Our university surface laboratory needs a benchtop scratch tester for coatings. It draws a diamond over a coated specimen while the load on the diamond rises, and it records the normal force, the drag force and the depth of the tip. From these we find the load at which a coating cracks or peels.

The machine stands on a clean, dry laboratory bench beside our control cabinet, which logs eight readings a second. An operator is present between scratches but not needed during one. Loose coating flakes fall around the specimen. If the power fails, the tip must stay where it is. Our own workshop, which has plain machines, will build the tester and keep it running for years.

It must take our present indenters: a 120 degree Rockwell diamond and two steel balls, all on 6.35 mm shanks.

| Need | Target or limit |
|---|---|
| Number | 1 a year |
| Normal load | from 2 N or less to 100 N, rising by 100 N a minute |
| Load error on a specimen 0.05 mm out of level | 1 N at most |
| Drag to be measured | up to 50 N |
| Scratch | 40 mm or longer, at 10 mm/min |
| Return speed | at least 500 mm/min |
| Parallel scratches | over at least 20 mm, set to 0.05 mm |
| Specimen | up to 60 x 50 mm, 2 to 15 mm thick, 1 kg with its fixture |
| Free height above the specimen for changing indenters | at least 45 mm |
| Force at the tip after a control fault | 800 N at most |
| Size, without leads | 550 x 350 x 750 mm |
| Mass | 45 kg at most |
| Supply | 24 V DC, at most 1 A to each motor |

**Design reasoning**

**What the scratch asks for**

Two motions must run together and unattended: the pull along the scratch and the rise of the load. The step to the next track happens between scratches, with the operator there, so it can be a hand slide. A third motor would add a drive and a cable to a motion that stands still under load.

The working case is 100 N down and 50 N of drag at the tip. The fault case is whatever the drives can push before something gives.

**Loading through a spring**

A screw could press the diamond down directly and correct itself from the force reading. That makes a stiff chain. If the column were its only give, 0.05 mm of specimen height would change the load by some 400 N, and eight readings a second can't correct that. Dead weights are steady but don't ramp.

So a screw compresses a spring, and the spring loads the tip. The load spring has 2.8 mm wire, a mean diameter of 22.2 mm and 5.5 active turns, which gives 10.4 N/mm. With the balance spring the tip sees 10.7 N/mm. An error of 0.05 mm is then 0.5 N, and 100 N takes 9.3 mm of stroke. A spring of half the rate would need about 18 mm, which with 10 mm of approach uses up nearly all of the 30 mm Z travel.

The tool slide weighs 7.9 N and the spring is fitted with 5.2 N of preload. A light tension spring lifts with 12.4 N, so the load starts at 7.9 + 5.2 - 12.4 = 0.7 N. A sleeve stops the load spring after 22 mm, at 234 N and about 710 MPa in the wire. The spring is shot-peened for that stress.

**One column, not a bridge**

A two-post bridge is stiffer, but its posts would stand around the moving table. One column behind the table leaves the front and both sides open. The tool hangs 92 mm in front of a 36 mm steel column. At 100 N with the head at its highest, the column tilts by 9,200 x 246 / (210,000 x 82,400) = 0.00013 rad, which lifts the tip by 0.012 mm. The spring turns that into 0.13 N.

The Z travel of 30 mm can't give 45 mm of free height, so the whole head also moves 60 mm on the column. Two levers close its slit bracket. An M8 screw inside the column carries the head through a key, so it stays up with both levers open.

**The same drive twice**

At 100 N a 12 x 2 ball screw needs 100 x 0.002 / (2π x 0.9) = 0.035 Nm, plus about 0.02 Nm for nut and bearings. The chosen servo motor gives about 0.06 Nm at 1 A, which leaves almost nothing in hand. A 10:1 gearhead raises it to about 0.5 Nm. At 3,000 rpm the slide still makes 600 mm/min.

But 0.5 Nm would push with about 1.4 kN, and the force cells' stops bear 1,000 N. A slip coupling therefore sits between gearhead and screw. At 0.2 Nm it could pass 600 N, and both axes at once would put about 850 N on the tip, 50 N too much. It is therefore set to 0.15 Nm and slips between 0.127 and 0.173 Nm, which is 300 to 430 N at the screw. That is still well above the 0.055 Nm that a load of 100 N takes. Two angular contact bearings take the thrust.

The Z motor has a spring-applied brake, because weight and spring could turn its screw. X has none: 50 N of drag turns the screw back with 0.014 Nm, less than its friction.

**Guiding the table and the tool**

At one end of the X travel the tip stands 42 mm from the carriage's middle, outside guide blocks that sit at 30.5 mm. Load and drag together then lift the far pair. Preloaded profile rails hold in both directions, and two 12 mm rails with four blocks do this in a width of 84 mm. Bellows keep the flakes off.

The Y slide is an iron dovetail with a brass gib and a lock screw. It stands still under load, so it needs firmness more than low friction. Its screw moves 0.5 mm a turn, and the knob has 25 ticks of 0.02 mm.

The tool slide runs on one 15 mm rail on the bracket, which takes the drag. The normal force cell sits below this guide, so guide friction doesn't enter the reading.

**Measuring the drag under the vice**

A drag cell in the X drive would also read rails and bellows. The vice therefore stands on four upright spring steel leaves, 20 x 0.3 mm with 12 mm free, and a 100 N cell holds it along the scratch. Each leaf resists with 12 x 190,000 x 0.045 / 12³ = 59 N/mm, so the leaves take a fixed share of the drag, which calibration removes. With the tip in the worst corner one leaf carries up to 88 N of a 100 N load. It would buckle at 590 N even if it were free to sway.

**Materials and processes for one machine**

One piece pays for no pattern or die. The base is milled from 45 mm iron plate. Solid it would weigh 26 kg; four pockets bring it to about 15 kg, and without them the machine would pass 45 kg. Column, bracket, carriage and head frame are steel, for stiffness and for threads that are used again. The X bed, its blocks and the larger tool parts are aluminium. Round parts are turned, sheet parts laser cut.

Where two dowels locate a piece, one enters a hole and the other a slot. The slot leaves 0.4 mm each way for the scatter of their distance, which two tight holes would not. Only the vice body has two round holes, 0.05 mm wider than its dowels, so that it lifts off by hand.

Motors, gearheads, couplings, ball screws, rails, bearings, force cells, the depth probe, switches and clamp levers are bought.

**Leads and limits**

Bridge signals are small, so their amplifier sits in a box on the base, close to the cells. Probe, normal force and Z limit leads hang from the head in one loop, with slack for its full rise. All four inputs are keyed plugs. X has two proximity switches 2 mm past the travel, then rubber-sleeved pins. Z has two light barriers, and a broken lead reads as a limit.

**Putting it together and getting back in**

Column and amplifier box go on the base first, then the X bed, rails, carriage and drive, the Y slide, and the vice on its leaves. The head is built on its bracket at the bench, lowered over the column and keyed to the height screw. It comes off the same way. Holes over the coupling hubs let a key reach their clamp screws, and the bellows peel off.

**Check against the brief**

- Load: met by calculation at the upper end, beyond 100 N; 100 N a minute is 9.3 mm/min in Z. The start load of 0.7 N is to be tested once the lift collar is set, because friction in the tool guide adds to it. Above 1.3 N of friction the guide needs less preload.
- Out of level by 0.05 mm: missed at full load by calculation. The spring accounts for 0.5 N. The 50 N of drag tilts the guide block with 5 Nm and twists it about its 15 mm rail with 2.6 Nm, so its balls carry at least 300 N, and at a coefficient of 0.003 their friction adds 0.9 N. Z must correct the load from the force reading, or the tool needs an easier guide; then to be tested.
- Drag of 50 N: to be tested. Assembly tolerances may put up to 40 N into the cell, which is tared but leaves only 10 N of its 100 N range. A larger offset must be shimmed out.
- Scratch: met, 50 mm of travel and 43 mm on a clamped block 60 mm long. Return: met, 600 mm/min.
- Tracks: met, 26 mm in ticks of 0.02 mm, if each track is approached from the same side to take up the screw's play.
- Specimen: met. The vice opens to 72 x 68 mm and takes 20 mm of thickness. Its 1 kg puts 10 N on the leaves, which buckle at 590 N each. Thin coupons lie on steps in the jaws, where 60 mm of 2 mm steel bends 0.05 mm at 100 N, so a long one must have a stub under it.
- Free height: met, 53 mm over a 15 mm specimen on the jaw steps.
- Fault force: met by calculation, 430 N for a fault on one axis and about 610 N if both axes push at their limit at once. The couplings' setting is to be tested.
- Power failure: 100 N turns the Z screw back with 0.03 Nm, which the coupling passes to the brake without slipping. Friction holds X. Both are to be tested.
- Size: met, 457 x 304 mm, and 655 mm high with the head raised.
- Mass: about 37 kg by estimate; to be weighed.
- Supply: met, 0.5 Nm at 24 V and 1 A against 0.055 Nm needed. Indenters: met, the holder's bore is 6.35 mm. Number: met, one needs no pattern or die.

Two weak spots remain. The column's 0.012 mm of flex enters the depth reading, so the give under load must be measured on a hard block and subtracted. And if the tip catches at 430 N sideways, 101 mm below the tool guide's middle, the one guide block sees 43 Nm and some 22 Nm of twist about its rail, which together may dent its raceways. The tool housing may also turn a little on its screws. Before release both moments must be set against the block's static limits; if they fail, the tool needs a larger guide. The housing needs dowels. Guide, tip and housing must be checked after such a crash.

design.py (build123d, millimetres) builds the pieces and their assembly, and ends with product, the parts list, where each made piece names the folder of its shop programs. Its other words: bodies: what moves as one, the first standing still; joins: how the copies of a body hold; joints: a tree, each at 0 in the pose drawn; after: joints that move first; holds_by: the pair that keeps a setting, or hand, or load; stops: copies that meet at the end of a range; couples: gears, screws, belts and cables; followers: pushed along until they touch; springs: their two ends; cables: drawn only; order: each copy with the way it comes from, and how far; show: about six seconds of the product at work; comes_out: pulls right out; slings: cloth or cord fast to two bodies; carries: the load of its use; yearly: how many are made in a year; spec: the ratings, loads, sizes and flows of such a product; drives: what moves each axis; tools: tool points with their payload; unit: two parts of one bought reducer or screw. Part 1 of 4:

FILE: design.py
"""Benchtop scratch tester for coatings: a servo X slide, a hand Y slide and a spring-loaded servo Z head on a column."""

from math import cos, radians, sin, tan

from build123d import *

# The origin lies on the bench under the tool.

UP, DOWN, LEFT, RIGHT, FRONT, BACK = (0, 0, 1), (0, 0, -1), (-1, 0, 0), (1, 0, 0), (0, -1, 0), (0, 1, 0)
SIDES = (-1, 1)


def grid(xs, ys, zs):
    """All points with these coordinates; each is a number or several."""
    xs, ys, zs = (v if isinstance(v, (tuple, list)) else (v,) for v in (xs, ys, zs))
    return [(x, y, z) for x in xs for y in ys for z in zs]


def pair(half, middle=0):
    return middle - half, middle + half


def row(count, pitch, middle=0):
    return [middle + (k - (count - 1) / 2) * pitch for k in range(count)]


# ---------------------------------------------------------------- fits and threads
PITCH = {2: 0.4, 3: 0.5, 4: 0.7, 5: 0.8, 6: 1, 8: 1.25}
CLEARANCE = {2: 2.4, 3: 3.4, 4: 4.5, 5: 5.5, 6: 6.6, 8: 9}
COUNTERBORE = {3: 6, 4: 8, 5: 10, 6: 11}
LEAD_IN, PLAY = 0.5, 0.04
TONGUE_PLAY = 0.1  # a milled tongue in a milled groove
DOWEL_D, DOWEL_L, DOWEL_DEPTH, DOWEL_SLIP, DOWEL_SLOT, DOWEL_LEAD_IN = 4, 10, 5.5, 4.05, 0.8, 0.3

# ---------------------------------------------------------------- stand
FOOT_D, FOOT_H, FOOT_STUD = 30, 10, 12
BASE_W, BASE_D, BASE_H, BASE_CORNER, BASE_Y = 300, 280, 45, 37, 22
BASE_TOP = FOOT_H + BASE_H
BASE_DECK, BASE_WALL, BASE_RIB, BASE_SPINE, BASE_PAD, BASE_POCKET_R = 13, 12, 18, 64, 58, 12
CLAMPING_HOLES, CLAMPING_D = grid(pair(102), BASE_Y, 0) + [(0, -42, 0)], 5.5  # covered by the bed
FOOT_AT, FOOT_HOLE_D, FOOT_HOLE_DEPTH = (pair(112), pair(112, BASE_Y)), 8.5, 28  # the holes of the feet open in the top
NAME_W, NAME_H, NAME_T, NAME_X, NAME_Z = 48, 22, 1, -81, 31
NAME_HOLES, NAME_THREAD_L = (pair(21), pair(8)), 5
NAME_THREADS = [(NAME_X + u, BASE_Y - BASE_D / 2, NAME_Z - BASE_TOP + v) for u, v, _ in grid(*NAME_HOLES, 0)]
COLUMN_D, COLUMN_Y, COLUMN_TOP = 36, 92, 481
COLUMN_SEAT, COLUMN_THREAD, COLUMN_SINK = 28, 12, 7
COLUMN_L = COLUMN_TOP - BASE_TOP + COLUMN_SEAT
COLUMN_HOLES = pair(8), pair(8)
HEAD_RANGE = (-5, 55)  # at the lower end the raised tip still clears a specimen of 20 on the vice's floor
# A self-locking M8 screw hangs in the column and carries the head by its key, with the levers open too.
COLUMN_BORE, COLUMN_BORE_L, HEIGHT_SCREW_L, HEIGHT_NUT_L = 18, 175, 160, 20
COLUMN_PLUG_D, COLUMN_PLUG_L, COLUMN_PLUG_BORE, COLUMN_PLUG_ROOM, COLUMN_PLUG_SINK, HEIGHT_END_PLAY = 22, 20, 8.1, 14, 9, 0.1
KEY_Z, KEY_D, KEY_L, KEY_DOG, KEY_REACH, KEY_SLOT, KEYWAY_W = 330, 5.5, 30, 14, 3.5, (1.5, 2), 5.6
GEAR_RELIEF_W, GEAR_RELIEF_DEPTH = 28, 4  # under the X gearhead
PARK_AT, PARK_D, PARK_DEPTH = (pair(10, -70), 80), 6.5, 6  # holes for the two ball indenters

BRACKET_W, BRACKET_D, BRACKET_H, BRACKET_R, BRACKET_Z = 72, 68, 188, 4, 246
SLIT, CLAMP_X, CLAMP_INSET = 2, 27, 12
HINGE_W, HINGE_T, CROSS_SLIT_DEPTH = 16, 4, 33.5  # each lever bends a jaw about this web
CLAMP_Z = (CLAMP_INSET, BRACKET_H - CLAMP_INSET)
LEVER_ANGLES, LEVER_STUD, LEVER_REACH = (14, -42), 50, 55

# ---------------------------------------------------------------- drive, the same on X and Z; its origin is the gearhead's face
MOTOR_W, MOTOR_FLANGE, MOTOR_L, MOTOR_CAP = 56, 5, 87, 13
BRAKE_L = 21
MOTOR_HOLES, MOTOR_PILOT, MOTOR_SHAFT, MOTOR_SHAFT_L = (pair(23.57), pair(23.57)), 38.1, 6.35, 16  # NEMA 23
MOTOR_SOCKET_Z, MOTOR_PLUG_L = 62, 16
GEAR_D, GEAR_L, GEAR_FLANGE = 42, 29, 12
GEAR_RATIO, GEAR_PILOT, GEAR_SHAFT, GEAR_SHAFT_L, GEAR_GRIP = 10, 22, 8, 13, 19
GEAR_HOLES = pair(11.3), pair(11.3)  # M3 on a 32 mm circle
COUPLING_D, COUPLING_L, COUPLING_GAP, SLIP_TORQUE = 19, 24, 3, 0.15  # the torque in Nm
COUPLING_KEY_HOLES, COUPLING_KEY_D = pair(8.5, -COUPLING_GAP - COUPLING_L / 2), 6.5  # over the hubs' clamp screws
DRIVE_WALL = 33  # from the gearhead's face to the bearings' shoulder
BEARING_BORE, BEARING_D, BEARING_W, SHOULDER_D, SHOULDER_T = 8, 19, 6, 16.5, 2  # 719/8
BEARING_FACE = DRIVE_WALL + SHOULDER_T + 2 * BEARING_W
BOSS_D, BOSS_LOBE, COVER_SCREW, COVER_T = 24, 9, 14, 3
COVER_NIP = 0.2  # the outer rings stand proud, so that the cover clamps them
BOSS_FACE = BEARING_FACE - COVER_NIP
SCREW_D, SCREW_LEAD, SCREW_END_D, SCREW_START, SCREW_THREAD_START = 12, 2, 6, 17, 28
NUT_D, NUT_L, NUT_FLANGE_D, NUT_FLATS, NUT_FLANGE_T, NUT_PCD = 20, 28, 37, 24, 5, 29  # ball nut 1202
NUT_HOLES = pair(NUT_PCD / 2 * sin(radians(30))), pair(NUT_PCD / 2 * cos(radians(30)))
BUFFER_D, BUFFER_STUD, Z_BUFFER_H, END_PIN_D = 8, 5, 8, 8

# ---------------------------------------------------------------- X slide
X_AXIS_Y, X_AXIS_Z, X_MIDDLE, X_TRAVEL, TABLE_X = -10, 73, 17, 50, 5
X_RANGE = pair(X_TRAVEL / 2, X_MIDDLE - TABLE_X)
BED_X0, BED_X1, BED_W, BED_T = -129, 196, 84, 9
BED_TOP = BASE_TOP + BED_T
TROUGH_W, TROUGH_DEPTH, NOTCH_L, RAIL_SEAT = 40, 5.5, 48, 1
BED_SCREWS, BED_DOWELS = ((-81, 124), pair(31)), ((-50, 112), -37)
BLOCK_HALF, MOTOR_BLOCK_L, END_BLOCK_L = 16, 41, 50
GEAR_BLOCK_L, GEAR_BLOCK_GRIP = 17, 13.5  # the outer part of the motor block comes off with the gearhead
END_SLANT, END_LAND = 33, 10  # bed and end block are cut back toward the rear
BLOCK_SCREW_Y, BLOCK_SINK = 31, 8
MOTOR_BLOCK_SCREWS = [(along, y) for along in pair(12, MOTOR_BLOCK_L / 2) for y in pair(BLOCK_SCREW_Y)]
END_BLOCK_SCREWS = [(9, -BLOCK_SCREW_Y), (9, BLOCK_SCREW_Y), (36, -BLOCK_SCREW_Y)]
SPARE_HOLES, SPARE_HOLE_Z = (28, 44), 10
FLOAT_INSET, FLOAT_SEAT, FLOAT_END = 2, 9, 9
X_SCREW_END = BED_X1 - END_BLOCK_L + FLOAT_INSET - BED_X0
# Profile rails: width, height, length, holes, pitch. Their blocks: width, height over the rail's seat, length, holes across, along, gap, thread depth.
X_RAIL, X_GUIDE = (12, 8, 160, 7, 25), (27, 13, 34.7, 20, 15, 3, 3.5)  # MGN12C
Z_RAIL, Z_GUIDE = (15, 10, 110, 3, 40), (32, 16, 58.8, 25, 25, 4, 4)  # MGN15H
RAIL_Y, GUIDE_X, RAIL_SINK = 28, 30.5, 4.5
CARRIAGE_L, CARRIAGE_H = 96, 19
X_TRIP, X_OVERRUN, X_PIN_L, X_BUFFER_D, X_BUFFER_H = 2, 7.5, 26, 14, 8  # switch and steel pin lie so far past the travel
X_STOPS = pair((X_TRAVEL + CARRIAGE_L + END_PIN_D) / 2 + X_OVERRUN, X_MIDDLE), pair(RAIL_Y)
CARRIAGE_Z = BED_TOP - RAIL_SEAT + X_GUIDE[1]
GUIDE_HOLES = [x + d for x in pair(GUIDE_X) for d in pair(X_GUIDE[4] / 2)], [y + d for y in pair(RAIL_Y) for d in pair(X_GUIDE[3] / 2)]
GUIDE_GRIP, TUNNEL_W, CROSS_POCKET_L = 7, 24, 72
HOLDER_T, HOLDER_W, HOLDER_H, HOLDER_WINGS, HOLDER_WING_T, HOLDER_SCREW_Y, HOLDER_SINK = 15, 38, 26, 62, 10, 25, 4.5
HOLDER_X = TUNNEL_W / 2 - HOLDER_T
BELLOWS_FOLD, BELLOWS_WALL, BELLOWS_FOLDS = 3, 0.7, 10
VANE_H, VANE_T, VANE_SCREW_X, VANE_Z = 10, 2, 30.5, 8
BAR_W, BAR_T, BAR_Z, BAR_SINK = 28, 12, 68, 6
BAR_Y = X_AXIS_Y - (BED_W + BAR_W) / 2
BAR_SCREW_X = (BED_X0 + MOTOR_BLOCK_L / 2, BED_X1 - END_BLOCK_L / 2)
TIE_X, TIE_INSET = (-99, -15, 90, 146), 5
SWITCH_L, SWITCH_W, SWITCH_H, SWITCH_HOLE, SWITCH_OFFSET, SWITCH_Y = 28, 16, 10, 11, 70, 1.5
SWITCH_PLATE_L, SWITCH_PLATE_W, SWITCH_PLATE_T, SWITCH_PLATE_X, SWITCH_SLOT_X, SWITCH_SLOT_L = 62, 20, 4, 12, 28, 22
SLOT_SCREW_X, SWITCH_SINK = pair(5, SWITCH_SLOT_X), 1.3
VANE_L = 2 * (SWITCH_OFFSET - X_TRIP) - X_TRAVEL  # a switch trips when the vane's end reaches its middle
SOCKET_PLATE_H, SOCKET_PLATE_T, SOCKET_SCREW_Y, SOCKET_DROP, SOCKET_L, SOCKET_H, SOCKET_THREAD = 31, 2, 7, 16, 14, 18, 7

# ---------------------------------------------------------------- Y slide
TABLE_Y, Y_AXIS_Z, Y_PITCH = -2, 111, 0.5
Y_W, Y_BASE_L, Y_BASE_T, Y_SLIDE_L, Y_SLIDE_T = 90, 84, 15, 110, 17
Y_BASE_Z = CARRIAGE_Z + CARRIAGE_H
WAY_Z = Y_BASE_Z + Y_BASE_T
Y_RANGE = pair((Y_SLIDE_L - Y_BASE_L) / 2, X_AXIS_Y - TABLE_Y)
DOVETAIL_ROOT, DOVETAIL_H, DOVETAIL_ROOM, DOVETAIL_ANGLE, DOVETAIL_LAND = 45, 8, 8.5, 60, 1
GIB_T, GIB_ROOM, GIB_L, GIB_LIFT, GIB_SCREW_Z, GIB_DIMPLE_X, GIB_DIMPLE_D = 4, 4.3, 100, 1.2, 4.5, 27, 4.2
LOCK_Y, *GIB_SCREW_Y = row(4, 17)  # all four stay over the dovetail through the whole travel
CHANNEL_W, CHANNEL_DEPTH = 26, 6
Y_BASE_SCREWS, Y_DOWELS, Y_BASE_SINK = (pair(36), pair(28)), (pair(38), 0), 6
Y_NUT_L, Y_NUT_H, Y_NUT_Y, Y_NUT_SCREW_X, Y_NUT_SINK = 12, 13, -30, 8.5, 3.5
Y_PLATE_W, Y_PLATE_H, Y_PLATE_T, Y_PLATE_SCREW_X, Y_PLATE_SCREW_Z, Y_PLATE_SINK = 70, 32, 14, 28, 12.5, 5
Y_STOP_H, Y_STOP_T = 14, 3
BUSH_D, BUSH_L = 28, 10
BUSH_SPIGOT_D, BUSH_SPIGOT_L = 12, 10
Y_SCREW_D, Y_COLLAR_D, Y_COLLAR_T, Y_THREAD_L, Y_SHANK_L, Y_FLAT, Y_RELIEF = 6, 10, 3, 46, 36, 0.5, 2
KNOB_D, KNOB_L, DIAL_D, DIAL_L, KNOB_SCREW_Z, KNOB_BORE_L = 28, 15, 24, 13, 8, 18
TICKS, TICK_D, TICK_DEPTH, TICK_L = 25, 1, 0.2, 3  # 0.02 mm a tick
TICK_R = (DIAL_D + TICK_D) / 2 - TICK_DEPTH

# ---------------------------------------------------------------- specimen block
SENSOR_Z = WAY_Z + Y_SLIDE_T
SENSOR_W, SENSOR_T, SENSOR_R, SKIRT_H, SKIRT_GAP = 110, 11, 4, 27.5, 0.5
SENSOR_SCREWS, SENSOR_SINK = (pair(18), pair(35)), 6
SKIRT_WALL, SKIRT_R, SKIRT_SCREWS, SKIRT_GRIP = 6, 12, (pair(49), pair(49)), 24
VICE_Z = SENSOR_Z + SENSOR_T + SKIRT_H + SKIRT_GAP
LEAF_SPAN = SKIRT_H + SKIRT_GAP
PLATFORM_L, PLATFORM_W, PLATFORM_T, RIB_W = 80, 88, 8, 10
LEAF_W, LEAF_H, LEAF_T, LEAF_Y, STRIP_H, STRIP_T = 20, 27, 0.3, 32, 7, 2
LEAF_HOLES = pair(5), pair((LEAF_SPAN - PLATFORM_T) / 2)
DRAG_L, DRAG_W, DRAG_H, LUG_T, LUG_W, LUG_PAST = 19, 16.5, 6.7, 8, 16, 4.5
STOP_PIN_D, STOP_PIN_L, STOP_PIN_Y, STOP_PIN_DEPTH, STOP_PLAY = 6, 35, -25, 9, 0.4
VICE_W, VICE_H, VICE_WALL, VICE_FLOOR, VICE_CHANNEL, VICE_CORNER_R, VICE_AXIS, VICE_CHAMFER = 114, 25, 8, 11, 80, 3, 18, 1
VICE_SCREWS, VICE_DOWELS, VICE_SINK = (pair(20), pair(20)), (0, pair(37)), 6
END_BAR_SCREW_Y, END_BAR_SINK, DRAIN_X, DRAIN_Z = 47, 4.2, 39, 13
KEEPER_L, KEEPER_W, KEEPER_H, KEEPER_SCREW_X = 92, 6, 11, row(3, 31, -10)
JAW_T, JAW_PLAY, JAW_HOLE_D, JAW_HOLE_DEPTH = 12, 0.3, 5, 7
JAW_STEP_W, JAW_STEP_H = 2, 1.5  # a flat coupon lies on these steps and stands above the jaws
THUMB_D, THUMB_T, THUMB_HUB_D, THUMB_HUB_L, THUMB_L = 22, 9, 14, 3, 50
THUMB_TIP_D, THUMB_TIP_L, THUMB_GROOVE_D, THUMB_GROOVE_W, THUMB_GROOVE_AT, THUMB_RELIEF = 4.6, 8, 3.2, 3.2, 3.6, 3
SPECIMEN, SPECIMEN_X = (34, 50, VICE_H - VICE_FLOOR), -14
COUPON = (64, 50, 2)  # it spans both strokes, and lies on its stub or on a jaw wherever the tip can stand
LEAD_SLOT = 3  # the skirt drops over the drag cell's lead

# ---------------------------------------------------------------- head frame
HEAD_W, HEAD_FRONT, HEAD_TOP = 74, -19, 451
HOUSING_W, HOUSING_SCREW_X, HOUSING_SCREW_Z, HOUSING_SINK = 48, 18, -19, 3.5
UPSTAND_W, UPSTAND_Y, UPSTAND_H, ROD_ROOM = 44, 17, 24, 8  # the Z drive is bolted to an upstand of the top plate
TOP_T, TOP_BACK = 10, 25
TOP_Z = HEAD_TOP - DRIVE_WALL - TOP_T
CROSS_Z, CROSS_T, CROSS_BACK = 370, 19, 12
CHEEK_T, CHEEK_FRONT, CHEEK_BACK, CHEEK_Z, CHEEK_H = 8, -14, 125, 350, 47
CHEEK_NOTCH, CHEEK_CREST, CHEEK_KNEE = 15, 32, 55
CROSS_SLITS = [CHEEK_Z - BRACKET_Z + z for z in (0, CHEEK_H - SLIT)]  # they free the clamp's jaws from the cheeks
CHEEK_X = (HEAD_W - CHEEK_T) / 2
CLIP_Y, CLIP_HOLE, CLIP_FOOT, CLIP_RISE = 118, 4.8, 5, 8  # the clip holds the probe's lead over the screw heads
CHEEK_SCREWS = (64, 112), pair(14.5, CHEEK_H / 2)
TOP_SCREW_Y, TOP_DOWEL_Y, TOP_SINK, CROSS_SCREW_Y, CROSS_DOWEL_Y = (-2, 20), 12, 4.5, (-9, 5), -2
ROD_D, ROD_L, ROD_X, ROD_SEAT, ROD_SET_Z, ROD_CHAMFER = 8, 82, 17, 20, 15, 0.8
BALL_BUSH_D, BALL_BUSH_L, BALL_BUSH_LIP = 15, 17, 1  # LM8SUU
PROBE_X, PROBE_Y, PROBE_D, PROBE_L, PROBE_OUTLET, PROBE_SLEEVE, NOSE_W = -13, -24, 8, 78, 5, 52, 16
PROBE_CORE_D, PROBE_CORE_L, OUTLET_SLOT = 3, 70, (4.5, 7)
POST_D, POST_L, POST_STUD, POST_RELIEF, POST_THREAD = 7, 30, 6, 1.2, 6  # the post stays 1 under the probe when the stop sleeve lands

# ---------------------------------------------------------------- loading slide and tool slide
Z_TRAVEL, SPRING_TRAVEL = 30, 22
PRESSURE_W, PRESSURE_BACK, PRESSURE_H, PRESSURE_Z = 46, 21, 30, 330
Z_BUFFERS = pair(17.5), -11
SPRING_D, SPRING_WIRE, SPRING_COILS, SPRING_FREE, SPRING_FITTED = 25, 2.8, 5.5, 55, 54.5  # 10 N/mm, shot-peened
SEAT_D, SEAT_T, SEAT_BORE, SEAT_COLLAR_D, SEAT_COLLAR_L, SLEEVE_D = 26, 2, 13, 19, 4, 16.5
UPPER_RECESS, LOWER_RECESS = 6.5, 3
SPRING_TOP = PRESSURE_Z + UPPER_RECESS - SEAT_T
SPRING_Z = SPRING_TOP - SPRING_FITTED
SLEEVE_L = SPRING_FITTED - SPRING_TRAVEL - SEAT_COLLAR_L
LIFT_X, LIFT_ROD_L, LIFT_ROD_TOP = 37, 110, 346
LIFT_ARM_L, LIFT_ARM_W, LIFT_ARM_H, LIFT_ARM_Z, LIFT_ARM_SCREW_Y, LIFT_ARM_SINK = 19, 32, 10, 336, 10, 9
COLLAR_D, COLLAR_L = 9, 11
FLAG_T, FLAG_Y, FLAG_TAB = 1, 34, 8.5
LIFT_PLATE_D, LIFT_PLATE_T, LIFT_EAR_W, POST_EAR_W, LIFT_PLATE_SCREWS = 54, 6, 14, 11, (pair(19), pair(9))
TOOL_D, TOOL_H, TOOL_FLAT = 58, 30, 24
TOOL_TOP = SPRING_Z - SEAT_T + LOWER_RECESS
TOOL_Z = TOOL_TOP - TOOL_H
TOOL_SCREW_X, TOOL_SCREW_Z, TOOL_GRIP = 10, (8, 21), 42
FLANGE_D, FLANGE_T, FLANGE_FLAT = 62, 12, TOOL_FLAT - 0.5
FLANGE_SPIGOT_D, FLANGE_SPIGOT_L, FLANGE_SCREWS, FLANGE_SINK = 20, 2, (pair(21.5), pair(13)), 4.5
ARM_W, ARM_FRONT, ARM_Z, ARM_H = 34, 22, 240, 93
Z_RAIL_Y, Z_RAIL_Z, Z_GUIDE_Z, ARM_GRIP = COLUMN_Y - BRACKET_D / 2, 302, 304, 12.5
ARM_BACK = Z_RAIL_Y - Z_GUIDE[1]
TOOL_DROP, Z_PIN_X, Z_PIN_Z, Z_PIN_L, ARM_STEP = 13, 12.5, 255, 35, 4  # with nothing under the tip, the arm lands on two pins
# The balance spring pulls the tool slide up with 12.4 N, against its weight of 7.9 N and the load spring's 5.2 N, so the load starts under 1 N.
# The lift collar is set until it just touches, which takes up the scatter of both springs.
BALANCE_D, BALANCE_WIRE, BALANCE_COILS, BALANCE_FREE, BALANCE_FITTED, BALANCE_Y = 7, 0.7, 35, 37.5, 82, 32  # 0.28 N/mm
HANGER_T, HANGER_TAB, HANGER_EYE, HANGER_EYE_X, HANGER_EYE_Z = 1.5, 12, 2.5, -8, -2
ANCHOR_D, ANCHOR_L, ANCHOR_STUD, ANCHOR_GROOVE_D, ANCHOR_GROOVE_W = 4, 16, 5, 2.4, 2
BALANCE_X, BALANCE_TOP = HANGER_EYE_X - PRESSURE_W / 2, LIFT_ARM_Z + HANGER_EYE_Z - HANGER_EYE / 2 + BALANCE_WIRE + 0.1
ANCHOR_Z = BALANCE_TOP - BALANCE_FITTED + BALANCE_WIRE + ANCHOR_GROOVE_D / 2
Z_PIN_DEPTH = Z_PIN_L - (Z_RAIL_Y - ARM_BACK + ARM_STEP - 0.5)
CELL_W, CELL_D, CELL_H, CELL_PLUG_Y, CELL_PLUG_Z, CELL_PLUG_L = 32, 38, 26, 4.5, 10, 13
CELL_SCREWS, CELL_GRIP = (pair(11), pair(13)), 7
CELL_Z = TOOL_Z - FLANGE_T - CELL_H
CHUCK_D, CHUCK_L, CHUCK_FLATS, CHUCK_THREAD, CHUCK_THREAD_L = 16, 6, 14, 10, 9
SHANK_D, SHANK_L, INDENTER_L = 6.35, 11, 4  # Rockwell indenter shank
TIP_Z = CELL_Z - CHUCK_L - INDENTER_L

# ---------------------------------------------------------------- boards and their housings
BOARD_T, BOARD_HOLE = 1.6, 3.2
LIMIT_BOARD_W, LIMIT_BOARD_H, LIMIT_BOARD_Y, LIMIT_BOARD_Z = 50, 56, 50, 321
LIMIT_HOLES = 17, pair(18)
BARRIER, BARRIER_SLOT = (13.9, 6.3, 10.5), (5, 7.5)  # ITR9608
BARRIER_AT = FLAG_Y - FLAG_T / 2 - LIMIT_BOARD_Y, pair((Z_TRAVEL + LIFT_ARM_H) / 2 + 1)
BOARD_BAR_W, BOARD_BAR_T = 16, 3
GUARD_T, GUARD_FRONT, GUARD_BACK, GUARD_H, GUARD_FLANGE, GUARD_FLANGE_H, GUARD_WINDOW = 2, -30, 21, 44, 16.5, 34, (8, 14)
HEADER_W, HEADER_H, HEADER_PITCH = 4.5, 8, 2  # JST PH
BOX_W, BOX_D, BOX_H, BOX_X, BOX_Y = 76, 31, 63, 41, 112
BOX_WALL, BOX_FLOOR, BOX_R, BOX_SCREWS, LID_T = 3, 7, 12, (pair(20), 17), 3
LID_SCREWS = pair(BOX_W / 2 - 4), pair(BOX_H / 2 - 4)
INPUT_X, INPUT_Z, INPUT_D, INPUT_HOLE = row(4, 13), 30, 9, 9.5
INPUT_PLUG_D, INPUT_PLUG_L, INPUT_BORE, INPUT_DEPTH = 8, 8, 6.5, 6
GROMMET_HOLE = 6.5
PROBE_LEAD, THIN_LEAD = 4, 2.5
AMP_W, AMP_H, AMP_Z, AMP_HOLES, STANDOFF_L = 62, 44, 33.5, (pair(26), pair(17)), 10
STANDOFF_HOLES = [(x, AMP_Z - BOX_H / 2 + y, z) for x, y, z in grid(*AMP_HOLES, LID_T)]
AMP_INPUT_Y, AMP_OUTPUT_Y = INPUT_Z - AMP_Z, -14.5
OUTLET_D, OUTLET_THREAD, OUTLET_HOLE, OUTLET_L = 14, 12, 12.4, 14

# ---------------------------------------------------------------- where the groups stand
ON_BASE = Pos(0, 0, BASE_TOP)
NAME_PLATE = Pos(NAME_X, BASE_Y - BASE_D / 2, NAME_Z) * Rot(90, 0, 0)
COLUMN = Pos(0, COLUMN_Y, BASE_TOP - COLUMN_SEAT)
COLUMN_PLUG = Pos(0, COLUMN_Y, COLUMN_TOP)
BRACKET = Pos(0, COLUMN_Y, BRACKET_Z)
BED = Pos(0, X_AXIS_Y, BASE_TOP)
X_DRIVE = Pos(BED_X0, X_AXIS_Y, X_AXIS_Z) * Rot(0, -90, 0)
Z_DRIVE = Pos(0, 0, HEAD_TOP)
DRIVES = (X_DRIVE, Z_DRIVE)
ON_GEARHEAD = Pos(0, 0, GEAR_L + GEAR_FLANGE)
END_BLOCK = Pos(BED_X1 - END_BLOCK_L, X_AXIS_Y, X_AXIS_Z) * Rot(0, -90, 0)
X_RAILS = [Pos(X_MIDDLE, y, BED_TOP - RAIL_SEAT) for y in pair(RAIL_Y, X_AXIS_Y)]
CARRIAGE = Pos(TABLE_X, X_AXIS_Y, CARRIAGE_Z)
X_NUT = Pos(TABLE_X + HOLDER_X, X_AXIS_Y, X_AXIS_Z) * Rot(0, -90, 0)
VANE = CARRIAGE * Pos(0, -BED_W / 2, VANE_Z) * Rot(90, 0, 0)
BAR = Pos(0, BAR_Y, BAR_Z)
SWITCH_PLATES = [BAR * Pos(X_MIDDLE + s * SWITCH_OFFSET, SWITCH_Y, (BAR_T + SWITCH_PLATE_T) / 2) * Rot(0, 0, 90 - 90 * s) for s in SIDES]
SWITCHES = [BAR * Pos(x, SWITCH_Y, BAR_T / 2 + SWITCH_PLATE_T) for x in pair(SWITCH_OFFSET, X_MIDDLE)]
BAR_END = BAR * Pos(BED_X1, 0, 0) * Plane.YZ.location
Y_BASE = Pos(TABLE_X, X_AXIS_Y, WAY_Z)
Y_NUT = Y_BASE * Pos(0, Y_NUT_Y, -CHANNEL_DEPTH)
Y_SLIDE = Pos(TABLE_X, TABLE_Y, WAY_Z)
Y_PLATE = Pos(TABLE_X, TABLE_Y - Y_SLIDE_L / 2, Y_AXIS_Z) * Rot(90, 0, 0)
KNOB = Y_PLATE * Pos(0, 0, Y_PLATE_T + BUSH_L + PLAY)
SENSOR = Pos(TABLE_X, TABLE_Y, SENSOR_Z + SENSOR_T)
LEAVES = [SENSOR * Rot(0, 0, turn) * Pos(PLATFORM_L / 2, y, LEAF_SPAN / 2) * Plane.YZ.location for turn in (180, 0) for y in pair(LEAF_Y)]
VICE = Pos(TABLE_X, TABLE_Y, VICE_Z)
JAWS = [VICE * Pos(SPECIMEN_X + s * SPECIMEN[0] / 2, 0, VICE_AXIS) * Rot(0, 0, 90 - 90 * s) for s in SIDES]
TOP_PLATE = Pos(0, 0, TOP_Z)
PRESSURE = Pos(0, 0, PRESSURE_Z)
Z_NUT = Pos(0, 0, PRESSURE_Z + PRESSURE_H)
LIFT_ARM = Pos(PRESSURE_W / 2 + FLAG_T, 0, LIFT_ARM_Z)
HANGER = Pos(-PRESSURE_W / 2, 0, LIFT_ARM_Z)
UPRIGHT = Plane((0, Z_RAIL_Y, 0), x_dir=UP, z_dir=FRONT).location
TOOL = Pos(0, 0, TOOL_Z)
LIMIT_BOARD = Plane((BRACKET_W / 2 + BOARD_T, LIMIT_BOARD_Y, LIMIT_BOARD_Z), x_dir=BACK, z_dir=LEFT).location
BOARD_BAR = LIMIT_BOARD * Rot(180, 0, 0)
BOX = Pos(BOX_X, BOX_Y, BASE_TOP)
LID = BOX * Pos(0, BOX_D + LID_T, BOX_H / 2) * Rot(90, 0, 0)
AMPLIFIER = BOX * Pos(0, BOX_D - STANDOFF_L, AMP_Z) * Rot(90, 0, 0)
LEAD_COUPLER = Plane((59, 46, 288), z_dir=(-0.1, 0.65, 0.75)).location
LEAD_CLIP = Plane((HEAD_W / 2, CLIP_Y, CHEEK_Z + CHEEK_H / 2), x_dir=UP, z_dir=RIGHT).location
LOOM_TIES = Plane((72, 74, 299), x_dir=(2, 0, 1), z_dir=(-1, 0, 2)).location, Plane((47, 78, 117), x_dir=(1, 0, -1), z_dir=(1, 0, 1)).location


# ================================================================ features
BELOW, ABOVE = (Align.CENTER, Align.CENTER, Align.MAX), (Align.CENTER, Align.CENTER, Align.MIN)


def facing(points, way):
    """A place at each point, with its z axis along way."""
    return [Plane(point, x_dir=BACK if way[0] else RIGHT, z_dir=way).location for point in points]


def block(xs, ys, zs, mode=Mode.ADD):
    with Locations((sum(xs) / 2, sum(ys) / 2, sum(zs) / 2)):
        Box(abs(xs[1] - xs[0]), abs(ys[1] - ys[0]), abs(zs[1] - zs[0]), mode=mode)


def disc(d, z0, z1, mode=Mode.ADD):
    with Locations((0, 0, (z0 + z1) / 2)):
        Cylinder(d / 2, abs(z1 - z0), mode=mode)


def stud(points, way, d, length):
    with Locations(*facing(points, way)):
        Cylinder(d / 2, length, align=ABOVE)


def holes(points, way, d, depth):
    """Holes into the face that looks along way."""
    with Locations(*facing(points, way)):
        Cylinder(d / 2, depth, align=BELOW, mode=Mode.SUBTRACT)


def seats(points, way, d, depth, lead_in=LEAD_IN):
    """Bores with a lead-in chamfer."""
    holes(points, way, d, depth)
    with Locations(*facing(points, way)):
        Cone(d / 2, d / 2 + lead_in, lead_in, align=BELOW, mode=Mode.SUBTRACT)


def dowel_holes(points, way, d=DOWEL_D):
    seats(points, way, d, DOWEL_DEPTH, DOWEL_LEAD_IN)


def hole_and_slot(points, way, d=DOWEL_D, slot_lead_in=DOWEL_LEAD_IN):
    """For a pair of dowels: the first locates in a hole, the second only clocks, in a slot that lies along the line between them."""
    dowel_holes(points[:1], way, d)
    face = Plane(facing(points, way)[1])
    with BuildSketch(face) as slot:
        SlotCenterToCenter(DOWEL_SLOT, DOWEL_SLIP)
    extrude(slot.sketch, -DOWEL_DEPTH, mode=Mode.SUBTRACT)
    if slot_lead_in:
        with BuildSketch(face.reverse()) as mouth:
            SlotCenterToCenter(DOWEL_SLOT, DOWEL_SLIP + 2 * slot_lead_in)
        extrude(mouth.sketch, slot_lead_in, taper=45, mode=Mode.SUBTRACT)


def tapped(points, way, m, depth):
    """Blind threads; the core hole runs three pitches deeper."""
    holes(points, way, m, depth)
    holes(points, way, m - PITCH[m], depth + 3 * PITCH[m])


def counterbored(points, way, m, sink, depth):
    holes(points, way, COUNTERBORE[m], sink)
    holes(points, way, CLEARANCE[m], depth)


def outline(corners, plane=Plane.XY):
    """A sketch through corners (x, y), or (x, y, radius) where they are rounded."""
    with BuildSketch(plane) as sketch:
        with BuildLine():
            Polyline(*[corner[:2] for corner in corners], close=True)
        make_face()
        for x, y, radius in (corner for corner in corners if len(corner) == 3):
            fillet(sketch.vertices().sort_by_distance((x, y, 0))[0], radius)
    return sketch.sketch


def turned(profile):
    """A body of revolution about z through (diameter, z)."""
    revolve(outline([(d / 2, z) for d, z in profile], Plane.XZ), Axis.Z)


def rounded(xs, ys, radius, plane=Plane.XY):
    with BuildSketch(plane) as sketch:
        with Locations((sum(xs) / 2, sum(ys) / 2)):
            RectangleRounded(xs[1] - xs[0], ys[1] - ys[0], radius)
    return sketch.sketch


def bearing_flange(z):
    """The two-bolt outline of a fixed bearing's boss and cover."""
    big, small = BOSS_D / 2, BOSS_LOBE / 2
    ny = (big - small) / COVER_SCREW
    nx = (1 - ny * ny) ** 0.5
    with BuildSketch(Plane.XY.offset(z)) as sketch:
        with BuildLine():
            for s in SIDES:
                waist = [(s * big * nx, t * big * ny) for t in SIDES]
                lobe = [(t * small * nx, s * (COVER_SCREW + small * ny)) for t in SIDES]
                ThreePointArc(waist[0], (s * big, 0), waist[1])
                ThreePointArc(lobe[0], (0, s * (COVER_SCREW + small)), lobe[1])
                for t, end in zip(SIDES, lobe):
                    Line((t * big * nx, s * big * ny), end)
        make_face()
    return sketch.sketch


def fixed_bearing_seat(z):
    """The bore of the angular contact pair with its shoulder and cover threads, in a face that looks down."""
    seats([(0, 0, z)], DOWN, BEARING_D, 2 * BEARING_W - COVER_NIP)
    holes([(0, 0, z)], DOWN, SHOULDER_D, BOSS_FACE - DRIVE_WALL)
    tapped(grid(0, pair(COVER_SCREW), z), DOWN, 3, 7)


def flank(z):
    """Half the width of the male dovetail at z above its root."""
    return DOVETAIL_ROOT / 2 + z / tan(radians(DOVETAIL_ANGLE))


# ================================================================ stand
def make_base():
    x, y, depth = BASE_W / 2 - BASE_WALL, BASE_D / 2 - BASE_WALL, BASE_H - BASE_DECK
    with BuildPart() as base:
        block(pair(BASE_W / 2), pair(BASE_D / 2, BASE_Y), (-BASE_H, 0))
        chamfer(base.edges().filter_by(Axis.Z), BASE_CORNER)
        for sx in SIDES:  # four pockets leave a cross of ribs and a pad for each foot
            for sy, rib in zip(SIDES, (BASE_RIB / 2, BASE_SPINE / 2)):
                corners = [(rib, BASE_RIB / 2), (x, BASE_RIB / 2), (x, y - BASE_PAD), (x - BASE_PAD, y), (rib, y)]
                pocket = outline([(sx * u, BASE_Y + sy * v, BASE_POCKET_R) for u, v in corners], Plane.XY.offset(-BASE_H))
                extrude(pocket, depth, dir=UP, mode=Mode.SUBTRACT)
        extrude(rounded((-BASE_W, BED_X0 + 5), pair(GEAR_RELIEF_W / 2, X_AXIS_Y), 6.5), -GEAR_RELIEF_DEPTH, mode=Mode.SUBTRACT)
        tapped(grid(*FOOT_AT, -BASE_H), DOWN, 8, FOOT_STUD + 2)
        holes(grid(*FOOT_AT, 0), UP, FOOT_HOLE_D, FOOT_HOLE_DEPTH)
        seats([(0, COLUMN_Y, 0)], UP, COLUMN_D, COLUMN_SEAT, 1)
        counterbored([(u, COLUMN_Y + v, z) for u, v, z in grid(*COLUMN_HOLES, -BASE_H)], DOWN, 6, COLUMN_SINK, BASE_H - COLUMN_SEAT)
        counterbored([(BOX_X + u, BOX_Y + v, z) for u, v, z in grid(*BOX_SCREWS, -BASE_H)], DOWN, 4, depth, BASE_H)
        tapped([(u, X_AXIS_Y + v, z) for u, v, z in grid(*BED_SCREWS, 0)], UP, 5, 8)
        dowel_holes([(u, X_AXIS_Y + v, z) for u, v, z in grid(*BED_DOWELS, 0)], UP)
        holes(grid(*PARK_AT, 0), UP, PARK_D, PARK_DEPTH)
        holes(CLAMPING_HOLES, UP, CLAMPING_D, BASE_H)
        tapped(NAME_THREADS, FRONT, 2, NAME_THREAD_L)
    return base.part


def make_name_plate():
    with BuildPart() as plate:
        extrude(rounded(pair(NAME_W / 2), pair(NAME_H / 2), 1.5), NAME_T)
        holes(grid(*NAME_HOLES, NAME_T), UP, CLEARANCE[2], NAME_T)
    return plate.part


def make_column():
    key_z = KEY_Z - COLUMN.position.Z
    with BuildPart() as column:
        disc(COLUMN_D - PLAY, 0, COLUMN_L)
        chamfer(column.edges().filter_by(GeomType.CIRCLE), 1)
        holes([(0, 0, COLUMN_L)], UP, COLUMN_BORE, COLUMN_BORE_L)
        seats([(0, 0, COLUMN_L)], UP, COLUMN_PLUG_D, COLUMN_PLUG_L)
        with BuildSketch(Plane.YZ.offset(-COLUMN_D / 2)):  # the keyway's ends stop the head
            with Locations((0, key_z + sum(HEAD_RANGE) / 2)):
                SlotCenterToCenter(HEAD_RANGE[1] - HEAD_RANGE[0], KEYWAY_W, rotation=90)
        extrude(amount=COLUMN_D / 2, mode=Mode.SUBTRACT)
        tapped(grid(*COLUMN_HOLES, 0), DOWN, 6, COLUMN_THREAD)
    return column.part


def make_column_plug():
    d = COLUMN_PLUG_D - PLAY  # the gap takes retaining compound
    with BuildPart() as plug:
        turned([(0, -COLUMN_PLUG_L), (d - 1, -COLUMN_PLUG_L), (d, 0.5 - COLUMN_PLUG_L), (d, 0), (0, 0)])
        holes([(0, 0, 0)], UP, COLUMN_PLUG_ROOM, COLUMN_PLUG_SINK)
        holes([(0, 0, 0)], UP, COLUMN_PLUG_BORE, COLUMN_PLUG_L)
    return plug.part


def make_height_nut():
    d = COLUMN_BORE - 0.3
    with BuildPart() as nut:
        disc(d, *pair(HEIGHT_NUT_L / 2))
        chamfer(nut.edges().filter_by(GeomType.CIRCLE), LEAD_IN)
        holes([(0, 0, HEIGHT_NUT_L / 2)], UP, 8, HEIGHT_NUT_L)  # M8
        holes([(-COLUMN_BORE / 2, 0, 0)], LEFT, KEYWAY_W, KEY_REACH + 0.3)
    return nut.part


def make_column_key():
    with BuildPart() as key:
        turned([(0, 0), (KEY_D - 1, 0), (KEY_D, 0.5), (KEY_D, KEY_DOG), (6.4, KEY_DOG), (8, KEY_DOG + 0.8), (8, KEY_L - 0.8), (6.4, KEY_L), (0, KEY_L)])
        block(pair(8), pair(KEY_SLOT[0] / 2), (KEY_L - KEY_SLOT[1], KEY_L), Mode.SUBTRACT)
    return key.part


def make_bracket():
    half, groove_z = BRACKET_D / 2, CHEEK_Z - BRACKET_Z
    with BuildPart() as bracket:
        extrude(rounded(pair(BRACKET_W / 2), pair(half), BRACKET_R), BRACKET_H)
        seats([(0, 0, 0)], DOWN, COLUMN_D, BRACKET_H, 1)
        for s, way in zip(SIDES, (LEFT, RIGHT)):
            floor = s * (CHEEK_X - CHEEK_T / 2)
            block((floor, s * BRACKET_W), pair(half), (groove_z, groove_z + CHEEK_H), Mode.SUBTRACT)
            tapped([(floor, y - COLUMN_Y, groove_z + z) for _, y, z in grid(0, *CHEEK_SCREWS)], way, 5, 10)
        block((0, BRACKET_W), pair(SLIT / 2), (0, BRACKET_H), Mode.SUBTRACT)
        block(pair(HINGE_W / 2), (COLUMN_D / 2 + HINGE_T, half), (0, BRACKET_H), Mode.SUBTRACT)
        for z in CROSS_SLITS:
            block(pair(BRACKET_W), (half - CROSS_SLIT_DEPTH, half), (z, z + SLIT), Mode.SUBTRACT)
        tapped(grid(CLAMP_X, half, CLAMP_Z), BACK, 8, LEVER_STUD + 3)
        holes(grid(CLAMP_X, half, CLAMP_Z), BACK, CLEARANCE[8], half)
        holes([(-BRACKET_W / 2, 0, KEY_Z - BRACKET_Z)], LEFT, 8, BRACKET_W / 2)  # M8 for the key
        tapped(grid(0, -half, row(*Z_RAIL[3:], Z_RAIL_Z - BRACKET_Z)), FRONT, 3, 8)
        seats(grid(pair(Z_PIN_X), -half, Z_PIN_Z - BRACKET_Z), FRONT, END_PIN_D, Z_PIN_DEPTH + 0.5)
        tapped([(BRACKET_W / 2, LIMIT_BOARD_Y - COLUMN_Y + y, LIMIT_BOARD_Z - BRACKET_Z + z) for y, z, _ in grid(*LIMIT_HOLES, 0)], RIGHT, 3, 8)
    return bracket.part


# ================================================================ X slide
def bed_plan(x0, x1):
    half = BED_W / 2
    return [(x0, -half), (x1, -half), (x1, END_LAND - half), (x1 - END_SLANT, half), (x0, half)]


def make_x_bed():
    seat_z, seat_x = BED_T - RAIL_SEAT, pair(X_RAIL[2] / 2 + 10, X_MIDDLE)
    with BuildPart() as bed:
        extrude(outline(bed_plan(BED_X0, BED_X1)), BED_T, dir=UP)
        block((BED_X0, BED_X1), pair(TROUGH_W / 2), (BED_T - TROUGH_DEPTH, BED_T), Mode.SUBTRACT)
        extrude(rounded(pair(NOTCH_L, BED_X0), pair(TROUGH_W / 2), 6.5), BED_T, mode=Mode.SUBTRACT)
        extrude(rounded(seat_x, pair(RAIL_Y + X_RAIL[0] / 2), 4.5, Plane.XY.offset(seat_z)), RAIL_SEAT, mode=Mode.SUBTRACT)  # rail shoulders
        holes(grid(row(*X_RAIL[3:], X_MIDDLE), pair(RAIL_Y), seat_z), UP, 3, seat_z)  # M3
        seats(grid(*X_STOPS, seat_z), UP, END_PIN_D, seat_z)
        for x, spots in ((BED_X0, MOTOR_BLOCK_SCREWS), (BED_X1 - END_BLOCK_L, END_BLOCK_SCREWS)):
            holes([(x + along, y, BED_T) for along, y in spots], UP, 5, BED_T)  # M5
        counterbored(grid(*BED_SCREWS, BED_T), UP, 5, 5.5, BED_T)
        hole_and_slot(grid(*BED_DOWELS, 0), DOWN)
    return bed.part


def block_screws(spots, sink=0):
    return [(BLOCK_HALF - sink, y, -along) for along, y in spots]


def bearing_block(start, end, tongue, spots):
    """The body of the blocks on the X bed: the screw runs along z, x points up, and a tongue locates it in the bed."""
    foot = BED_TOP - X_AXIS_Z
    block((foot, BLOCK_HALF), pair(BED_W / 2), (-end, -start))
    block((foot - tongue, foot), pair((TROUGH_W - TONGUE_PLAY) / 2), (-end, -start))
    counterbored(block_screws(spots), RIGHT, 5, BLOCK_SINK, BLOCK_HALF - foot)


def bar_thread(along):
    tapped([(BAR_Z - X_AXIS_Z, -BED_W / 2, -along)], FRONT, 4, 10)


def make_gear_block():
    with BuildPart() as gear_block:
        bearing_block(0, GEAR_BLOCK_L, BLOCK_HALF + BED_TOP - X_AXIS_Z, MOTOR_BLOCK_SCREWS[:2])
        seats([(0, 0, 0)], UP, GEAR_PILOT, GEAR_BLOCK_L)
        counterbored(grid(*GEAR_HOLES, -GEAR_BLOCK_L), DOWN, 3, GEAR_BLOCK_L - GEAR_BLOCK_GRIP, GEAR_BLOCK_L)
        holes([(BLOCK_HALF, 0, COUPLING_KEY_HOLES[1])], RIGHT, COUPLING_KEY_D, BLOCK_HALF)  # for the coupling's key
    return gear_block.part


def make_motor_block():
    with BuildPart() as motor_block:
        bearing_block(GEAR_BLOCK_L, MOTOR_BLOCK_L, BLOCK_HALF + BED_TOP - X_AXIS_Z, MOTOR_BLOCK_SCREWS[2:])
        bar_thread(MOTOR_BLOCK_L / 2)
        extrude(bearing_flange(-BOSS_FACE), BOSS_FACE - MOTOR_BLOCK_L, dir=UP)
        seats([(0, 0, -GEAR_BLOCK_L)], UP, GEAR_PILOT, DRIVE_WALL - GEAR_BLOCK_L)
        fixed_bearing_seat(-BOSS_FACE)
        holes([(BLOCK_HALF, 0, COUPLING_KEY_HOLES[0])], RIGHT, COUPLING_KEY_D, BLOCK_HALF)  # for the coupling's key
    return motor_block.part


def make_end_block():
    with BuildPart() as end_block:
        bearing_block(0, END_BLOCK_L, TROUGH_DEPTH - 0.3, END_BLOCK_SCREWS)
        bar_thread(END_BLOCK_L / 2)
        extrude(outline([(y, -along) for along, y in bed_plan(0, END_BLOCK_L)], Plane.YZ), BED_W, both=True, mode=Mode.INTERSECT)
        seats([(0, 0, 0)], UP, BEARING_D, FLOAT_SEAT)  # the 626 bearing floats here
        holes([(0, 0, 0)], UP, 14, FLOAT_SEAT + 4)
        tapped(grid(SPARE_HOLE_Z, -BED_W / 2, [-z for z in SPARE_HOLES]), FRONT, 3, 3)
    return end_block.part


def make_bearing_cover():
    with BuildPart() as cover:
        extrude(bearing_flange(0), COVER_T, dir=UP)
        holes([(0, 0, COVER_T)], UP, SHOULDER_D, COVER_T)
        holes(grid(0, pair(COVER_SCREW), COVER_T), UP, CLEARANCE[3], COVER_T)
    return cover.part

def make_carriage():
    with BuildPart() as carriage:
        block(pair(CARRIAGE_L / 2), pair(BED_W / 2), (0, CARRIAGE_H))
        block(pair(CARRIAGE_L / 2), pair(TUNNEL_W / 2), (0, HOLDER_WING_T), Mode.SUBTRACT)
        extrude(rounded(pair(TUNNEL_W / 2), pair(CROSS_POCKET_L / 2), 4.5), HOLDER_WING_T, mode=Mode.SUBTRACT)
        counterbored(grid(*GUIDE_HOLES, CARRIAGE_H), UP, 3, CARRIAGE_H - GUIDE_GRIP, CARRIAGE_H)
        counterbored(grid(HOLDER_X + HOLDER_T / 2, pair(HOLDER_SCREW_Y), CARRIAGE_H), UP, 4, HOLDER_SINK, CARRIAGE_H)
        tapped(grid(*Y_BASE_SCREWS, CARRIAGE_H), UP, 5, 9)
        dowel_holes(grid(*Y_DOWELS, CARRIAGE_H), UP)
        tapped(grid(pair(VANE_SCREW_X), -BED_W / 2, VANE_Z), FRONT, 3, 5)
    return carriage.part


def make_nut_holder():
    with BuildPart() as holder:
        block(pair(HOLDER_H / 2), pair(HOLDER_W / 2), (-HOLDER_T, 0))
        block((HOLDER_H / 2 - HOLDER_WING_T, HOLDER_H / 2), pair(HOLDER_WINGS / 2), (-HOLDER_T, 0))
        seats([(0, 0, 0)], UP, NUT_D, HOLDER_T)
        holes(grid(*NUT_HOLES, 0), UP, 4, HOLDER_T)  # M4
        holes(grid(HOLDER_H / 2, pair(HOLDER_SCREW_Y), -HOLDER_T / 2), RIGHT, 4, HOLDER_WING_T)  # M4
    return holder.part


def make_vane():
    with BuildPart() as vane:
        extrude(rounded(pair(VANE_L / 2), pair(VANE_H / 2), 1), VANE_T)
        holes(grid(pair(VANE_SCREW_X), 0, VANE_T), UP, CLEARANCE[3], VANE_T)
    return vane.part


def make_switch_bar():
    with BuildPart() as bar:
        block((BED_X0, BED_X1), pair(BAR_W / 2), pair(BAR_T / 2))
        counterbored(grid(BAR_SCREW_X, -BAR_W / 2, 0), FRONT, 4, BAR_SINK, BAR_W)
        holes(grid([x for reach in SLOT_SCREW_X for x in pair(SWITCH_OFFSET + reach, X_MIDDLE)], SWITCH_Y, BAR_T / 2), UP, 4, BAR_T)  # M4
        holes(grid(TIE_X, -BAR_W / 2, 0), FRONT, 4.8, TIE_INSET + 1)
        tapped(grid(BED_X1, pair(SOCKET_SCREW_Y), 0), RIGHT, 3, SOCKET_THREAD)
    return bar.part


def make_switch_plate():
    with BuildPart() as plate:
        with BuildSketch(Plane.XY.offset(-SWITCH_PLATE_T / 2)):
            with Locations((SWITCH_PLATE_X, 0)):
                RectangleRounded(SWITCH_PLATE_L, SWITCH_PLATE_W, 2)
            with Locations((SWITCH_SLOT_X, 0)):
                SlotOverall(SWITCH_SLOT_L, CLEARANCE[4], mode=Mode.SUBTRACT)
        extrude(amount=SWITCH_PLATE_T)
        holes(grid(pair(SWITCH_HOLE), 0, SWITCH_PLATE_T / 2), UP, 3, SWITCH_PLATE_T)  # M3
    return plate.part


def make_socket_plate():
    with BuildPart() as plate:
        extrude(rounded(pair(BAR_W / 2), (BAR_T / 2 - SOCKET_PLATE_H, BAR_T / 2), 2), SOCKET_PLATE_T)
        holes(grid(pair(SOCKET_SCREW_Y), (0, -SOCKET_DROP), SOCKET_PLATE_T), UP, CLEARANCE[3], SOCKET_PLATE_T)
    return plate.part


# ================================================================ Y slide
def make_y_base():
    land = DOVETAIL_H - DOVETAIL_LAND
    half = [(flank(0), 0), (flank(land), land), (flank(land), DOVETAIL_H)]
    with BuildPart() as base:
        block(pair(Y_W / 2), pair(Y_BASE_L / 2), (-Y_BASE_T, 0))
        extrude(outline(half + [(-x, z) for x, z in reversed(half)], Plane.XZ), Y_BASE_L / 2, both=True)
        block(pair(CHANNEL_W / 2), pair(Y_BASE_L / 2), (-CHANNEL_DEPTH, DOVETAIL_H), Mode.SUBTRACT)
        counterbored(grid(*Y_BASE_SCREWS, 0), UP, 5, Y_BASE_SINK, Y_BASE_T)
        holes(grid(pair(Y_NUT_SCREW_X), Y_NUT_Y, 0), UP, 3, Y_BASE_T)  # M3
        hole_and_slot(grid(*Y_DOWELS, -Y_BASE_T), DOWN)
    return base.part


def make_y_slide():
    half = [(flank(DOVETAIL_LAND), 0), (flank(DOVETAIL_LAND), DOVETAIL_LAND), (flank(DOVETAIL_ROOM), DOVETAIL_ROOM)]
    way = [(x + GIB_ROOM, z) for x, z in half] + [(-x - PLAY, z) for x, z in reversed(half)]
    with BuildPart() as slide:
        block(pair(Y_W / 2), pair(Y_SLIDE_L / 2), (0, Y_SLIDE_T))
        extrude(outline(way, Plane.XZ), Y_SLIDE_L / 2, both=True, mode=Mode.SUBTRACT)
        holes(grid(Y_W / 2, [LOCK_Y, *GIB_SCREW_Y], GIB_SCREW_Z), RIGHT, 4, Y_W / 2 - flank(0))  # M4
        holes(grid(*SENSOR_SCREWS, Y_SLIDE_T), UP, 5, Y_SLIDE_T)  # M5
        dowel_holes(grid(*Y_DOWELS, Y_SLIDE_T), UP)
        for s, end in zip(SIDES, (FRONT, BACK)):
            tapped(grid(pair(Y_PLATE_SCREW_X), s * Y_SLIDE_L / 2, Y_PLATE_SCREW_Z), end, 4, 9)
    return slide.part


def gib_section():
    return [(flank(z) + x, z) for x, z in ((PLAY, GIB_LIFT), (GIB_T, GIB_LIFT), (GIB_T, DOVETAIL_H), (PLAY, DOVETAIL_H))]


def make_gib():
    with BuildPart() as gib:
        extrude(outline(gib_section(), Plane.XZ), GIB_L / 2, both=True)
        holes(grid(Y_W / 2, [LOCK_Y, *GIB_SCREW_Y], GIB_SCREW_Z), RIGHT, GIB_DIMPLE_D, Y_W / 2 - GIB_DIMPLE_X)
    return gib.part


def make_y_nut():
    with BuildPart() as nut:
        block(pair((CHANNEL_W - 0.1) / 2), pair(Y_NUT_L / 2), (0, Y_NUT_H))
        holes([(0, -Y_NUT_L / 2, Y_AXIS_Z - WAY_Z + CHANNEL_DEPTH)], FRONT, Y_SCREW_D, Y_NUT_L)  # M6 x 0.5
        counterbored(grid(pair(Y_NUT_SCREW_X), 0, Y_NUT_H), UP, 3, Y_NUT_SINK, Y_NUT_H)
    return nut.part


def make_y_plate():
    with BuildPart() as plate:
        block(pair(Y_PLATE_W / 2), pair(Y_PLATE_H / 2, 1), (0, Y_PLATE_T))
        seats([(0, 0, Y_PLATE_T)], UP, BUSH_SPIGOT_D, Y_PLATE_T)
        counterbored(grid(pair(Y_PLATE_SCREW_X), WAY_Z + Y_PLATE_SCREW_Z - Y_AXIS_Z, Y_PLATE_T), UP, 4, Y_PLATE_SINK, Y_PLATE_T)
    return plate.part


def make_y_stop():
    with BuildPart() as stop:
        extrude(rounded(pair(Y_PLATE_W / 2), pair(Y_STOP_H / 2, Y_SLIDE_T - Y_STOP_H / 2), 2), Y_STOP_T)
        holes(grid(pair(Y_PLATE_SCREW_X), Y_PLATE_SCREW_Z, Y_STOP_T), UP, CLEARANCE[4], Y_STOP_T)
    return stop.part


def make_index_bush():
    spigot = BUSH_SPIGOT_D - PLAY  # the gap takes retaining compound
    with BuildPart() as bush:
        turned([(0, -BUSH_SPIGOT_L), (spigot - 1, -BUSH_SPIGOT_L), (spigot, 1 - BUSH_SPIGOT_L), (spigot, 0), (BUSH_D, 0),
                (BUSH_D, BUSH_L / 2), (DIAL_D, BUSH_L - TICK_L), (DIAL_D, BUSH_L), (0, BUSH_L)])
        seats([(0, 0, -BUSH_SPIGOT_L)], DOWN, Y_SCREW_D, BUSH_SPIGOT_L + BUSH_L)
        holes([(0, TICK_R, BUSH_L)], UP, TICK_D, TICK_L)  # index mark
    return bush.part


def make_y_screw():
    shank, tip, relief = Y_SCREW_D - PLAY, -Y_COLLAR_T - Y_THREAD_L, Y_SCREW_D - 0.8
    with BuildPart() as screw:
        turned([(0, tip), (Y_SCREW_D - 1, tip), (Y_SCREW_D, tip + 0.5), (Y_SCREW_D, -Y_COLLAR_T - Y_RELIEF), (relief, -Y_COLLAR_T - Y_RELIEF), (relief, -Y_COLLAR_T),
                (Y_COLLAR_D, -Y_COLLAR_T), (Y_COLLAR_D, 0), (shank, 0), (shank, Y_SHANK_L - 0.5), (shank - 1, Y_SHANK_L), (0, Y_SHANK_L)])
        block(pair(Y_SCREW_D), (-Y_SCREW_D, Y_FLAT - Y_SCREW_D / 2), (Y_SHANK_L - 12, Y_SHANK_L), Mode.SUBTRACT)  # flat for the knob's set screw
    return screw.part


def make_y_knob():
    top = DIAL_L + KNOB_L
    with BuildPart() as knob:
        turned([(0, 0), (DIAL_D, 0), (DIAL_D, DIAL_L), (KNOB_D - 2, DIAL_L), (KNOB_D, DIAL_L + 1), (KNOB_D, top - 1), (KNOB_D - 2, top), (0, top)])
        seats([(0, 0, 0)], DOWN, Y_SCREW_D, KNOB_BORE_L)
        holes([(0, -DIAL_D / 2, KNOB_SCREW_Z)], FRONT, 4, DIAL_D / 2)  # M4
        with PolarLocations(TICK_R, TICKS, 90):
            Cylinder(TICK_D / 2, TICK_L, align=ABOVE, mode=Mode.SUBTRACT)
    return knob.part


# ================================================================ specimen block
def leaf_threads(z):
    for s, way in zip(SIDES, (LEFT, RIGHT)):
        tapped(grid(s * PLATFORM_L / 2, [y + d for y in pair(LEAF_Y) for d in LEAF_HOLES[0]], z), way, 3, 6.5)


def make_sensor_base():
    with BuildPart() as base:
        extrude(rounded(pair(SENSOR_W / 2), pair(SENSOR_W / 2), SENSOR_R), -SENSOR_T)
        for s in SIDES:  # ribs for the leaves
            block((s * (PLATFORM_L / 2 - RIB_W), s * PLATFORM_L / 2), pair(PLATFORM_W / 2), (0, PLATFORM_T))
        block((-DRAG_L / 2 - LUG_T, -DRAG_L / 2), pair(LUG_W / 2), (0, LEAF_SPAN / 2 + LUG_PAST))  # the drag cell's anchor
        holes([(-DRAG_L / 2 - LUG_T, 0, LEAF_SPAN / 2)], LEFT, CLEARANCE[3], LUG_T)
        leaf_threads(PLATFORM_T / 2)
        counterbored(grid(*SENSOR_SCREWS, 0), UP, 5, SENSOR_SINK, SENSOR_T)
        tapped(grid(*SKIRT_SCREWS, 0), UP, 3, 7)
        seats([(0, STOP_PIN_Y, 0)], UP, STOP_PIN_D, SENSOR_T)
        hole_and_slot(grid(*Y_DOWELS, -SENSOR_T), DOWN)
    return base.part


def make_platform():
    with BuildPart() as platform:
        block(pair(PLATFORM_L / 2), pair(PLATFORM_W / 2), (-PLATFORM_T, 0))
        block((DRAG_L / 2, DRAG_L / 2 + LUG_T), pair(LUG_W / 2), (-LEAF_SPAN / 2 - LUG_PAST, 0))
        holes([(DRAG_L / 2 + LUG_T, 0, -LEAF_SPAN / 2)], RIGHT, CLEARANCE[3], LUG_T)
        leaf_threads(-PLATFORM_T / 2)
        holes(grid(*VICE_SCREWS, 0), UP, 5, PLATFORM_T)  # M5
        seats([(0, STOP_PIN_Y, -PLATFORM_T)], DOWN, STOP_PIN_D + 2 * STOP_PLAY, PLATFORM_T)  # the pin guards the leaves; the cell has stops of its own
        dowel_holes(grid(*VICE_DOWELS, 0), UP)
    return platform.part


def make_leaf():
    with BuildPart() as leaf:
        extrude(rounded(pair(LEAF_W / 2), pair(LEAF_H / 2), 1), LEAF_T)
        holes(grid(*LEAF_HOLES, LEAF_T), UP, CLEARANCE[3], LEAF_T)
    return leaf.part


def make_leaf_strip():
    with BuildPart() as strip:
        extrude(rounded(pair(LEAF_W / 2), pair(STRIP_H / 2), 1), STRIP_T)
        holes(grid(LEAF_HOLES[0], 0, STRIP_T), UP, CLEARANCE[3], STRIP_T)
    return strip.part
